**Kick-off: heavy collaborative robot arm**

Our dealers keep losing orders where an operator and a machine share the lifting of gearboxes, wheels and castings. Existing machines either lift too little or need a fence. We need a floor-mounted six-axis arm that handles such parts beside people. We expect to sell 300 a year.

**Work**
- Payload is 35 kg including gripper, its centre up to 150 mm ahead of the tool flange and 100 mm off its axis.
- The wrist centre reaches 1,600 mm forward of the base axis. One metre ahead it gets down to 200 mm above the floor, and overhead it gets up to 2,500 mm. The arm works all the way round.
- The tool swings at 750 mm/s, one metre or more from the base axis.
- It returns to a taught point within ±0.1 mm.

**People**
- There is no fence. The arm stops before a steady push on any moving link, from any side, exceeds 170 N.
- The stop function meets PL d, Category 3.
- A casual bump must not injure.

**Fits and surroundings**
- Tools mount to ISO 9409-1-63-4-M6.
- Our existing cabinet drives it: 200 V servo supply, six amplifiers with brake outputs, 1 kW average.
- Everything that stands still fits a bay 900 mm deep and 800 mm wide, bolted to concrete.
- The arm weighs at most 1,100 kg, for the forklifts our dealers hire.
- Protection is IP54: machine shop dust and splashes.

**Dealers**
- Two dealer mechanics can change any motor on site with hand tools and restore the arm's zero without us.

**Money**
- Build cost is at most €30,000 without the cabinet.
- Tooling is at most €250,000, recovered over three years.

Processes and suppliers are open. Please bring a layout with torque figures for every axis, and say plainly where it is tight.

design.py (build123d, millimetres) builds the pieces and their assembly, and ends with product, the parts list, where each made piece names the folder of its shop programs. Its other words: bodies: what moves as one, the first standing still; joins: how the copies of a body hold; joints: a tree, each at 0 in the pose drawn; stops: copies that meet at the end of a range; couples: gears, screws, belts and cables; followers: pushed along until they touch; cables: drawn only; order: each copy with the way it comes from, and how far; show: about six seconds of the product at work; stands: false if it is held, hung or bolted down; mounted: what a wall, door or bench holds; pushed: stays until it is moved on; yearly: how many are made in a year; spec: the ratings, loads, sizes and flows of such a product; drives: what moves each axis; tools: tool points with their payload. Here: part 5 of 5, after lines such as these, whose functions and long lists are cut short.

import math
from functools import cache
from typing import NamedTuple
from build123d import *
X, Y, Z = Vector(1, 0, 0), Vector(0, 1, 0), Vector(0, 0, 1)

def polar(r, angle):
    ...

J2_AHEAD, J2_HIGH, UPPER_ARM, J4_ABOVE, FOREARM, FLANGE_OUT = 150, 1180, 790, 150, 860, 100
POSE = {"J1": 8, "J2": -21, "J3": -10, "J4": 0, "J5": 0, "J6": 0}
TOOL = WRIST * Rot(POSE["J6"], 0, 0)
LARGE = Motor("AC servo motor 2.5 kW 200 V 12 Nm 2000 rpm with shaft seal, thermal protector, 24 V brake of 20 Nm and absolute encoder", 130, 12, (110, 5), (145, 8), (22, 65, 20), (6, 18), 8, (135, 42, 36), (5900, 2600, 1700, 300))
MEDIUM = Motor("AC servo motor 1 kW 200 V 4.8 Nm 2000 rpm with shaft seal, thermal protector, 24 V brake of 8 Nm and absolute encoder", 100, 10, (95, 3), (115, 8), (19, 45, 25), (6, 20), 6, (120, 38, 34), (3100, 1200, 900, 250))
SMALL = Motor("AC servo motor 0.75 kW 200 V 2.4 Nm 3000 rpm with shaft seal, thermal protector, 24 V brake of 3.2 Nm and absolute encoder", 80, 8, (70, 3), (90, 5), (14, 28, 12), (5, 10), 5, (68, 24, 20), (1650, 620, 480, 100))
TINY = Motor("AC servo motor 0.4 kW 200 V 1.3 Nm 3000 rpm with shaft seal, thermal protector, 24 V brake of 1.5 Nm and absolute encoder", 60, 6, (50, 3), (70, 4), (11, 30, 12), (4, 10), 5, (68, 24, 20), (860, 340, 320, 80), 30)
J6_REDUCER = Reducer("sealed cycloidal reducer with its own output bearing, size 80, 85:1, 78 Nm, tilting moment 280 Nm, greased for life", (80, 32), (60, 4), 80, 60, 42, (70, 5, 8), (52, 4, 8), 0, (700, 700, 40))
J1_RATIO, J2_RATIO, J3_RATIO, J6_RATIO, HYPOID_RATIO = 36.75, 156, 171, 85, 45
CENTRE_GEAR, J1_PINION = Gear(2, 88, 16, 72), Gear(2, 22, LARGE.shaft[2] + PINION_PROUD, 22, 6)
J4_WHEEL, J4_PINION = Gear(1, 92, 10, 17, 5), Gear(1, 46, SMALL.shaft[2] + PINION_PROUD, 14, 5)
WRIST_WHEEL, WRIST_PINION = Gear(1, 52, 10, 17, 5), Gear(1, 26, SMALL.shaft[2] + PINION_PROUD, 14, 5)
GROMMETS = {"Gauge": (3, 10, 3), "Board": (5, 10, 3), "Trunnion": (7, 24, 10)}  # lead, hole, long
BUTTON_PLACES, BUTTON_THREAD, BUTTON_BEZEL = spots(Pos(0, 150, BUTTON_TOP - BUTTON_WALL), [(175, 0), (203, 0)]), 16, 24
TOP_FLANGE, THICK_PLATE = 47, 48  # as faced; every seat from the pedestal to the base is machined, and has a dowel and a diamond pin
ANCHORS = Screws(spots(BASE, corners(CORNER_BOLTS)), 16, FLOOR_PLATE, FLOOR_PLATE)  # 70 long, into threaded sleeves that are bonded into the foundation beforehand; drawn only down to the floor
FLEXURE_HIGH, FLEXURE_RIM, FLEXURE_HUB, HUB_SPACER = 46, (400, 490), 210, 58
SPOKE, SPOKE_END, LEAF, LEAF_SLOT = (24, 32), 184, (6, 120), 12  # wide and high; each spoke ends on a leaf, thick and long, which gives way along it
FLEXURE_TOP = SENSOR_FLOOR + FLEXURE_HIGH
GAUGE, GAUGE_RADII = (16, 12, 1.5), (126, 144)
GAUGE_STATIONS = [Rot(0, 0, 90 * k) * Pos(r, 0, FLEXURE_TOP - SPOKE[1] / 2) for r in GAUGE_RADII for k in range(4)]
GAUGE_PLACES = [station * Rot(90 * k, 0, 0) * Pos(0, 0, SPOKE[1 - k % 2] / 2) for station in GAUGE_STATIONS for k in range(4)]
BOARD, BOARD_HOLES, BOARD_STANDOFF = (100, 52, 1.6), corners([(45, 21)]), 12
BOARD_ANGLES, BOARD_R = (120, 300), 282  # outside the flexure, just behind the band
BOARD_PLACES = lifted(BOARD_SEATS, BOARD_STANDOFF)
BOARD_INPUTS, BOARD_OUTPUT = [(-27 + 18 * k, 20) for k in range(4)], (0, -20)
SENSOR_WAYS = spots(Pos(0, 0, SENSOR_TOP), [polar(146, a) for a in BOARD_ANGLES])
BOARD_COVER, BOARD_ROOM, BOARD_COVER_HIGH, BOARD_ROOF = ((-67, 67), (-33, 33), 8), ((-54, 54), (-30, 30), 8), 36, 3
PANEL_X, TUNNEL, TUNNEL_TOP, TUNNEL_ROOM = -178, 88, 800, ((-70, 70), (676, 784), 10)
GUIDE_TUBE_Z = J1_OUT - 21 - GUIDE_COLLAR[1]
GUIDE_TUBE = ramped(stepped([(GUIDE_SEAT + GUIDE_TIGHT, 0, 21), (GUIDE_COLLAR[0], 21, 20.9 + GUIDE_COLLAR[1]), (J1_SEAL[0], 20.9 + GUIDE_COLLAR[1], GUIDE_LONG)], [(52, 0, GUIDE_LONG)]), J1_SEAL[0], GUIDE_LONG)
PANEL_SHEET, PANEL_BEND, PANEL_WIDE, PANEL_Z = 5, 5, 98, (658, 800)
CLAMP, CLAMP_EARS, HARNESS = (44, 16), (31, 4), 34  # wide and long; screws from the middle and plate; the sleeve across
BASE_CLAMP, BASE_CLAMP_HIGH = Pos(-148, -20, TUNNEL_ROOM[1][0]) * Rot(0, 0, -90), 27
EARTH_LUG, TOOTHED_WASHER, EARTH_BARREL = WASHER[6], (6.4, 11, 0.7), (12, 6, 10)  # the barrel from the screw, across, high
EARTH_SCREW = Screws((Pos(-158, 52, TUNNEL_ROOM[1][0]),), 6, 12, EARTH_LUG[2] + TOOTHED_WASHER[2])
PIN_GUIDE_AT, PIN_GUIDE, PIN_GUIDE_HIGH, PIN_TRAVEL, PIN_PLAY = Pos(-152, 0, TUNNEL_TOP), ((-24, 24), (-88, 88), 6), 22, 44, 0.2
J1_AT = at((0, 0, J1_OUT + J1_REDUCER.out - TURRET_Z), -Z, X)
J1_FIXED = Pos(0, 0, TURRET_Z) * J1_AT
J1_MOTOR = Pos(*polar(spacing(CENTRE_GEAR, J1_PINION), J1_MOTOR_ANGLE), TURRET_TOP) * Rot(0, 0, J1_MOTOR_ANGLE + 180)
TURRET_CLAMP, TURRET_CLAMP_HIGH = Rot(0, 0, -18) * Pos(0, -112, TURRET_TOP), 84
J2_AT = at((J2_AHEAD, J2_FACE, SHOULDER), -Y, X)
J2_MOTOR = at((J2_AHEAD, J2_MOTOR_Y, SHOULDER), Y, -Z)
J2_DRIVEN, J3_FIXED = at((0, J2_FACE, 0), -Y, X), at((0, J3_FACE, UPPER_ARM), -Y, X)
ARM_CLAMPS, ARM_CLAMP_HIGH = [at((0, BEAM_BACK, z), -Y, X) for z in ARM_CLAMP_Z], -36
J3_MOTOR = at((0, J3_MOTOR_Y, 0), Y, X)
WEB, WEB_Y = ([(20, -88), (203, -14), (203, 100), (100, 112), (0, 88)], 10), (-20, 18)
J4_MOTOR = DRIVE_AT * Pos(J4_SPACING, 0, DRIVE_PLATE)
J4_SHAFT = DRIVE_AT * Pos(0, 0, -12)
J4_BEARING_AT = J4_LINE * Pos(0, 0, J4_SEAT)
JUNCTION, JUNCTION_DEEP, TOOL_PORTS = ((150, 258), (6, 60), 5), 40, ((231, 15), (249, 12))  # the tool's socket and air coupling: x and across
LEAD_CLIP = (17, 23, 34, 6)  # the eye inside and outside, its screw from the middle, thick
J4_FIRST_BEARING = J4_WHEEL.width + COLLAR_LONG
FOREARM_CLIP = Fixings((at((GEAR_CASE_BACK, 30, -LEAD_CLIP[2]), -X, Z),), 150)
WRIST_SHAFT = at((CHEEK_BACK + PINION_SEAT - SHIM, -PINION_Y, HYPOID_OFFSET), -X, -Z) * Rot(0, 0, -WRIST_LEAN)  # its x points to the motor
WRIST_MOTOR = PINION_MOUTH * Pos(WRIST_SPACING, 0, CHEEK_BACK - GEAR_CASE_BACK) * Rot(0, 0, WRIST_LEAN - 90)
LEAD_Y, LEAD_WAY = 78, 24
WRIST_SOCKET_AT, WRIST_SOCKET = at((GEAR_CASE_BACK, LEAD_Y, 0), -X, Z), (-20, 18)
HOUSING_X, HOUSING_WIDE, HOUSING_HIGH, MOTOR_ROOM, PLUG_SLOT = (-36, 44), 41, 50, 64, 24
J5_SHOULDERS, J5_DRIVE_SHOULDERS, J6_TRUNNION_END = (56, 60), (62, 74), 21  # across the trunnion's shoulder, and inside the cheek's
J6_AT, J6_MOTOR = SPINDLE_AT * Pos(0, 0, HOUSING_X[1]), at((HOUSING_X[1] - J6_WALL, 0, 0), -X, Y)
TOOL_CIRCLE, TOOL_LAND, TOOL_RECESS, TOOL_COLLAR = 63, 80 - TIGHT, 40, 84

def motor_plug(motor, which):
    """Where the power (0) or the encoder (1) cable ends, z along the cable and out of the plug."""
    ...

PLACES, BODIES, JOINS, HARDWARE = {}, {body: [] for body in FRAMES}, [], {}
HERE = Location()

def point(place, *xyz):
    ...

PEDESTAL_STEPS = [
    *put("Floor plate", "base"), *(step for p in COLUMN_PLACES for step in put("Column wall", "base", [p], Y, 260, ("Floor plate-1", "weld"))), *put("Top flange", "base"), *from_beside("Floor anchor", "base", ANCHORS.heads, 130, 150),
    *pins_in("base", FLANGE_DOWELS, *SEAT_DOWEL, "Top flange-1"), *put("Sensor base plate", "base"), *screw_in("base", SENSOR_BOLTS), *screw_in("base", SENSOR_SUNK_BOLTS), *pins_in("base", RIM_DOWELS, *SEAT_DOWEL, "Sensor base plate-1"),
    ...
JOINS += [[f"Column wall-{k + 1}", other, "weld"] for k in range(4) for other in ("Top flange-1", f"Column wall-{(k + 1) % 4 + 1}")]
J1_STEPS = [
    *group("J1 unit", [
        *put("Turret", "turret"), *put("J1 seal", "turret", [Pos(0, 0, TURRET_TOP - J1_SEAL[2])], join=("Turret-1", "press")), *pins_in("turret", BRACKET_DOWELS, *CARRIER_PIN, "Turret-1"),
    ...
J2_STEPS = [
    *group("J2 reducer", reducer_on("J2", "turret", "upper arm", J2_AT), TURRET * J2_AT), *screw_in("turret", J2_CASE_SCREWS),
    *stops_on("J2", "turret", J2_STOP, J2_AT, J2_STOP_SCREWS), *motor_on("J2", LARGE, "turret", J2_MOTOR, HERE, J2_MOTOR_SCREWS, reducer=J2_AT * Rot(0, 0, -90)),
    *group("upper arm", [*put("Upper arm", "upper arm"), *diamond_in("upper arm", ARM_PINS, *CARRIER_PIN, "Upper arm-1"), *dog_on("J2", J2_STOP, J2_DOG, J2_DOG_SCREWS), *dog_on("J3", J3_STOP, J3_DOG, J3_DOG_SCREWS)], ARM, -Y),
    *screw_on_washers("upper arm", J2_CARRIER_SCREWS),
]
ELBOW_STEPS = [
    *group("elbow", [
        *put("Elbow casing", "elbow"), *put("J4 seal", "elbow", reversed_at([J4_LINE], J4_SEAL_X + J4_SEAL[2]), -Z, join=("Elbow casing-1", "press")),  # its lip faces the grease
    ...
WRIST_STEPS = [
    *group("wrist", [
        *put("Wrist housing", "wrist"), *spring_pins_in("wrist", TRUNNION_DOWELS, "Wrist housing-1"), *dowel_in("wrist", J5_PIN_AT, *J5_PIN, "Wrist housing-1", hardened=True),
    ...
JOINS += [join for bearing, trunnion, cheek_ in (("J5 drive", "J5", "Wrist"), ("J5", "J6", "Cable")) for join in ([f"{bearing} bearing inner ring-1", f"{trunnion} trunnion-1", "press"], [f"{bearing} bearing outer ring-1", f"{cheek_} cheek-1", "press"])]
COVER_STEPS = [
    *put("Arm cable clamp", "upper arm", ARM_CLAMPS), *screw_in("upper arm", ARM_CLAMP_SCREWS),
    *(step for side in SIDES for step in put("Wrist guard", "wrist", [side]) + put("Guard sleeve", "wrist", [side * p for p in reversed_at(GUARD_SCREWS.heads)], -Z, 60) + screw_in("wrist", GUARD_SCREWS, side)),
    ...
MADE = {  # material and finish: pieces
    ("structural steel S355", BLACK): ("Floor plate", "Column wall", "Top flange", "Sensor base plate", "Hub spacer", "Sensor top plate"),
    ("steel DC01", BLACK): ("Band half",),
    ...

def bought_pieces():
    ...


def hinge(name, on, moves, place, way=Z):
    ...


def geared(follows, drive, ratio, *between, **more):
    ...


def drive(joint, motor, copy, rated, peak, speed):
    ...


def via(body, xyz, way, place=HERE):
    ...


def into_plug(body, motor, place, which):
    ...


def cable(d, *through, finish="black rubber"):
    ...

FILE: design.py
def harness():
    """The sleeved trunk to the elbow, and beside it in the guide tube the leads of the two main motors."""
    inside, tube = PANEL_X - PANEL_SHEET + 12, (GUIDE_TUBE_Z, GUIDE_TUBE_Z + GUIDE_TUBE[1][1])
    trunk = cable(HARNESS, via("base", (inside, BASE_CLAMP.position.Y, 703), X), via("base", (0, CLAMP[1] / 2, BASE_CLAMP_HIGH), Y, BASE_CLAMP), via("base", (0, -5, tube[0] + 20), Z),
                  via("turret", (0, -2, 44), (0, -0.1, 1)), via("turret", (0, 0, TURRET_CLAMP_HIGH), -Y, TURRET_CLAMP),
                  via("turret", (-68, -192, 132), (-0.25, -1, -0.5)), via("turret", (-53, -261, 85), (0.55, -0.65, -0.5)), via("turret", (14, -296, 60), (1, -0.25, 0)), via("turret", (102, -305, 104), (0.65, 0.1, 0.75)),
                  via("upper arm", (-2, -272, -26), (0.25, 0.42, 0.87)), via("upper arm", (0, -216, 66), (0, 0.4, 1)), *(via("upper arm", (0, 0, ARM_CLAMP_HIGH), Y, clamp) for clamp in ARM_CLAMPS),
                  via("upper arm", (25, -164, 541), (-0.05, 0, 1)), via("upper arm", (-23, -219, 734), (0.05, -0.6, 0.9)), via("upper arm", (31, -277, 819), (0.8, -0.35, 0.55)),  # J3's slack lies in a bow inside the beam
                  via("elbow", (152, -262, 100), (0.85, 0.5, 0.15)), via("elbow", (238, -105, 79), (0, 1, -0.45)), via("elbow", (234, WEB_Y[1], 36), Y), finish="#d2b48c rubber")
    leads = []
    for k, (place, which) in enumerate((place, which) for place in (J1_MOTOR, J2_MOTOR) for which in (0, 1)):
        x, y = polar(20.5, 125 - 26 * k)
        route = [via("base", (inside, 16 + 9 * k, 703), X), via("base", (x, y, tube[0] - 4), Z), via("turret", (x, y, 68), Z, Rot(0, 0, -POSE["J1"]))]
        if place is J2_MOTOR:
            route += [via("turret", (26 + 4 * which, 52 - 4 * which, 122 + 14 * which), (0.3, 1, 0.3)), via("turret", (92, 126 + 12 * which, 152 + 22 * which), (1, 0.4 + which, 0.1))]
        else:
            route += [via("turret", (104 - 6 * which, -16 * which, motor_plug(LARGE, which).position.Z - 34), Z, place)]
        leads.append(cable((8, 6)[which], *route, into_plug("turret", LARGE, place, which)))
    battery = cable(4, via("base", (inside, 27, 757), X), via("base", (inside + 22, 27, 736), -Z), via("base", (inside, 27, 715), -X))
    air = cable(8, via("base", (inside, -42, 738), X), via("base", (inside + 24, -42, 738), (1, 0, -0.3)), via("base", (inside + 54, -30, 716), (1, 0.5, -0.6)), finish="#3070c0 plastic")
    earth = cable(4, via("base", (inside, 43, 715), X), via("base", (EARTH_BARREL[0], 0, EARTH_BARREL[2]), -Z, EARTH_SCREW.places[0]), finish="#9bc53d rubber")
    return [trunk, *leads, battery, air, earth]


def elbow_leads():
    face, leads = WEB_Y[1] + JUNCTION_DEEP, []
    for which in (0, 1):
        leads.append(cable(6, via("elbow", (176 + 12 * which, face, 16), Y), via("elbow", (122, 116 + 56 * which, 8), (-1, 0.3, -0.2)), into_plug("elbow", MEDIUM, J3_MOTOR, which)))
        leads.append(cable(5, via("elbow", (166 + 10 * which, face, 38), Y), via("elbow", (138, 118 + 48 * which, 30 + 8 * which), (-0.3, 1, 0)), into_plug("elbow", SMALL, J4_MOTOR, which)))
        leads.append(cable(4, via("elbow", (226 - 12 * which, face, 46), Y), via("elbow", (212 - 10 * which, 148, 140), (0, 0.15, 1)), via("elbow", (0, 0, -30), Z, BUTTON_PLACES[1 - which])))
    return leads


def wrist_leads():
    """J5's two leads and J6's one run side by side through the J4 hub. J6's goes on from the wrist socket, in a turn of slack and along the J5 axis."""
    clip, leads = (FOREARM_CLIP.places[0] * Pos(LEAD_CLIP[2], 0, FOREARM_CLIP.length)).position, []
    ends = [into_plug("forearm", SMALL, WRIST_MOTOR, 0), into_plug("forearm", SMALL, WRIST_MOTOR, 1), via("forearm", (0, 0, WRIST_SOCKET[1]), -Z, WRIST_SOCKET_AT)]
    for d, (y, z), bend, end in zip((5, 5, 7), ((-3, 3.5), (-3, -3.5), (4, 0)), ((-232, 30, 3.5), (-280, 27, -3.5), (-250, 54, 0)), ends):
        leads.append(cable(d, via("elbow", (JUNCTION[0][0], 42 + y, 46 + z), -X), via("elbow", (74, 48 + y, 62 + z), (-1, 0, 0.7)), via("elbow", (12 - z, 30 + y, 116), (0, -0.7, 1)), via("elbow", (54, y, J4_ABOVE + z), X),
                           via("forearm", (-600, y, z), X), via("forearm", (clip.X - LEAD_CLIP[3] / 2, clip.Y + y, z), X), via("forearm", bend, (1, 0.6 * (d > 5), 0)), end))
    turn = [via("forearm", (x, 86, z), way) for x, z, way in ((-24, 22, (1, 0, 1)), (22, 45, X), (45, 22, -Z), (22, 0, -X))]
    return [*leads, cable(GROMMETS["Trunnion"][0], via("forearm", (0, 0, WRIST_SOCKET[0]), -Z, WRIST_SOCKET_AT), via("forearm", (-64, LEAD_Y, 0), X), *turn,
                          via("wrist", (0, HOUSING_WIDE + J6_TRUNNION_END + 2, 0), -Y), into_plug("wrist", TINY, J6_MOTOR, 0))]


def gauge_jumpers():
    """Round each spoke, from the gauge below past those on the flanks to the one on top."""
    (wide, high), half, thick = (size / 2 for size in SPOKE), GAUGE[1] / 2, GAUGE[2] / 2
    corner = lambda station, y, z, way: cable(1, *[via("base", (0, y * a, z * b), (0, y * c * way, z * d * way), station) for a, b, c, d in ((wide + thick, half, 0, 1), (wide + 0.8, high + 0.8, -1, 1), (half, high + thick, -1, 0))][::way], finish="grey plastic")
    return [corner(station, y, z, z) for station in GAUGE_STATIONS for y, z in ((1, -1), (1, 1), (-1, 1))]


def sensor_leads():
    leads, plug_top, over_cover = [], BOARD[2] + 6, BOARD_COVER_HIGH - BOARD_STANDOFF + 14
    for channel, (r, board, angle) in enumerate(zip(GAUGE_RADII, BOARD_PLACES, BOARD_ANGLES)):
        for k in range(4):
            turn = (angle - 90 * k + 180) % 360 - 180
            way, high = math.copysign(1, turn), FLEXURE_TOP + 20 + 4 * (abs(turn) > 90) + 8 * channel
            arc = [via("base", (r + 4 * (abs(turn) > 90), 0, high), Y * way, Rot(0, 0, 90 * k + way * a)) for a in range(8, round(abs(turn)) - 20, 39)]
            pad = BOARD_INPUTS[{30: 0, 120: 1, -150: 2, -60: 3}[turn]]
            over_rim = [via("base", (pad[0], BOARD_R - d / 2, high - board.position.Z), -Y, board) for d in FLEXURE_RIM]
            leads.append(cable(GROMMETS["Gauge"][0], via("base", (0, 0, GAUGE[2]), Z, GAUGE_PLACES[4 * (4 * channel + k)]), *arc, *over_rim,
                               *(via("base", (*pad, z), -Z, board) for z in (over_cover - 10, plug_top)), finish="grey plastic"))
        leads.append(cable(GROMMETS["Board"][0], *(via("base", (*BOARD_OUTPUT, z), Z, board) for z in (plug_top, over_cover)), *(via("base", (0, y, 70), Y, board) for y in (24, 108)),
                           *(via("base", (0, 0, z), Z, SENSOR_WAYS[channel]) for z in (-THICK_PLATE, 12)), via("base", (*polar(62, angle), 640), Z),
                           via("base", (-70, -44 + 8 * channel, 752), (-1, 0, 0.5)), via("base", (PANEL_X - PANEL_SHEET + 12, -46 + 8 * channel, 767), -X), finish="grey plastic"))
    return leads


product = {
    "name": "Heavy-payload collaborative robot arm",
    "yearly": 300,
    "pieces": {name: {"folder": name.lower().replace(" ", "_"), "material": material, "finish": finish} for (material, finish), names in MADE.items() for name in names} | bought_pieces() | HARDWARE,
    "bodies": BODIES,
    "joins": JOINS,
    "joints": [  # J1, J2, J3 and J5 have a stop beyond the range; J4 and J6 are held to theirs by the controller
        hinge("J1", "base", "turret", J1_FIXED, -Z), hinge("J2", "turret", "upper arm", J2_AT, -Z), hinge("J3", "upper arm", "elbow", J3_FIXED),
        hinge("J4", "elbow", "forearm", J4_BEARING_AT), hinge("J5", "forearm", "wrist", HERE, -Y), hinge("J6", "wrist", "flange", J6_AT * Pos(0, 0, J6_REDUCER.flange[1])),
        hinge("J1 input", "turret", "J1 input", J1_AT, -Z), hinge("J1 rotor", "turret", "J1 rotor", J1_MOTOR), hinge("J2 rotor", "turret", "J2 rotor", J2_MOTOR), hinge("J3 rotor", "elbow", "J3 rotor", J3_MOTOR),
        hinge("J4 shaft", "elbow", "J4 shaft", J4_SHAFT * Pos(0, 0, J4_FIRST_BEARING)), hinge("J4 rotor", "elbow", "J4 rotor", J4_MOTOR),
        hinge("J5 shaft", "forearm", "J5 shaft", WRIST_SHAFT), hinge("J5 rotor", "forearm", "J5 rotor", WRIST_MOTOR), hinge("J6 rotor", "wrist", "J6 rotor", J6_MOTOR),
        {"name": "stop pin", "type": "slide", "on": "base", "moves": "stop pin", "at": point(PIN_GUIDE_AT, 0, 0, PIN_GUIDE_HIGH / 2), "axis": [0, 1, 0], "range": [-PIN_TRAVEL, PIN_TRAVEL]},
    ],
    "stops": [{"joint": "stop pin", "at": end, "between": ["J1 stop pin-1", "J1 stop guide-1"]} for end in (-PIN_TRAVEL, PIN_TRAVEL)],
    "followers": [{"joint": "stop pin", "between": ["J1 stop pin-1", "J1 stop dog-1"], "pushed": True}],

    "couples": [  # a hypoid set is bought as a pair of gears that are lapped together, and is meshed by a shim; its teeth are undrawn
        geared("J1 input", "J1", -J1_RATIO, "J1 reducer input-1", "J1 reducer carrier-1", unit=True), geared("J1 rotor", "J1 input", -CENTRE_GEAR.teeth / J1_PINION.teeth, "J1 pinion-1", "Centre gear-1"),
        *(geared(f"{axis} rotor", axis, ratio, f"{axis} reducer input-1", f"{axis} reducer carrier-1", unit=True) for axis, ratio in (("J2", J2_RATIO), ("J3", J3_RATIO), ("J6", J6_RATIO))),
        geared("J4 shaft", "J4", HYPOID_RATIO, "J4 hypoid pinion-1", "J4 hypoid ring gear-1", unit=True), geared("J4 rotor", "J4 shaft", -J4_WHEEL.teeth / J4_PINION.teeth, "J4 pinion-1", "J4 wheel-1"),
        geared("J5 shaft", "J5", HYPOID_RATIO, "Wrist hypoid pinion-1", "Wrist hypoid ring gear-1", unit=True), geared("J5 rotor", "J5 shaft", -WRIST_WHEEL.teeth / WRIST_PINION.teeth, "Wrist pinion-1", "Wrist wheel-1"),
    ],
    "drives": [drive("J1", LARGE, 1, 980, 2450, 80), drive("J2", LARGE, 2, 1490, 2500, 75), drive("J3", MEDIUM, 1, 650, 1600, 70),
               drive("J4", SMALL, 1, 110, 200, 200), drive("J5", SMALL, 2, 110, 200, 200), drive("J6", TINY, 1, 60, 100, 200)],
    "tools": [{"on": "Tool flange-1", "at": point(TOOL, FLANGE_OUT, 0, 0), "payload_kg": 35}],
    # The cabinet (380 to 575 V, three phases) is not part of the arm. Its rails arrive at the robot socket and the sensor socket:
    #   200 V servo, three phases and earth, from one channel of the six-axis amplifier each: J1 and J2 10 A (30 A peak, but J2 is capped at 2500 Nm to spare J1's bearings), J3 5 A (15 A), J4 and J5 4.5 A (14 A), J6 3 A (9 A).
    #   Earth, from the robot socket to its own screw in the base, and as a core of each power lead to its motor's frame, so that no bearing carries it. The fuses are in the cabinet.
    #   24 V brakes, 4 A, from the amplifier's six brake outputs: two cores in each motor's power lead.
    #   5 V encoders, 1.5 A, and their serial lines, from the amplifier's encoder inputs: each motor's thin lead; J6 has one lead for all. The 6 V battery box keeps their count.
    #   12 V sensor, 0.3 A, and 24 V safety, 0.1 A, from the stop board: two gauge boards through the sensor socket, the buttons through the trunk.
    #     Each board is one channel: it digitises eight full bridges (opposite faces of each spoke), works out all six components and sends them by RS-485.
    #   24 V tool, 1.5 A, with 8 inputs and 8 outputs, from the cabinet's I/O unit, and air from the panel's inlet: through the trunk to the tool's socket and coupling on the junction block.
    # J1 and J2 have their own leads from the robot socket. The trunk feeds the junction block, and that J3, J4, the buttons, and J5 and J6 through the hollow J4 hub.
    # The stop button's two contacts, or a push of 150 N on the arm from any side, open the cabinet's two contactors: the amplifier is cut off and all six brakes close.
    # Either channel reads a push, as the difference from what the arm's own weight and motion give; slow drift is zeroed out while nothing touches.
    "cables": [*harness(), *elbow_leads(), *wrist_leads(), *gauge_jumpers(), *sensor_leads()],
    "order": [*PEDESTAL_STEPS, *J1_STEPS, *J2_STEPS, *ELBOW_STEPS, *WRIST_STEPS, *COVER_STEPS],
    "show": [
        {"move": {"J1": -50, "J2": 66, "J3": 36, "J5": -70}, "seconds": 1.4}, {"move": {"J2": 30, "J3": 40, "J5": -90, "J6": 90}, "seconds": 0.9},
        {"move": {"J1": 60, "J4": 90, "J5": 30, "J6": -90}, "seconds": 1.5}, {"move": {"J2": 62, "J3": 34, "J4": 0, "J5": -70, "J6": 0}, "seconds": 1},
        {"move": {"J1": 0, "J2": 0, "J3": 0, "J5": 0}, "seconds": 1.4},
    ],
    "stands": False,
    "mounted": ["Floor plate-1", *(f"Floor anchor-{k + 1}" for k in range(len(ANCHORS.places)))],
    "spec": {"grams": 990000, "volts": 200, "watts": 1000, "ip": 54, "mates": [["Tool flange-1", f"PCD {TOOL_CIRCLE}"]]},
}
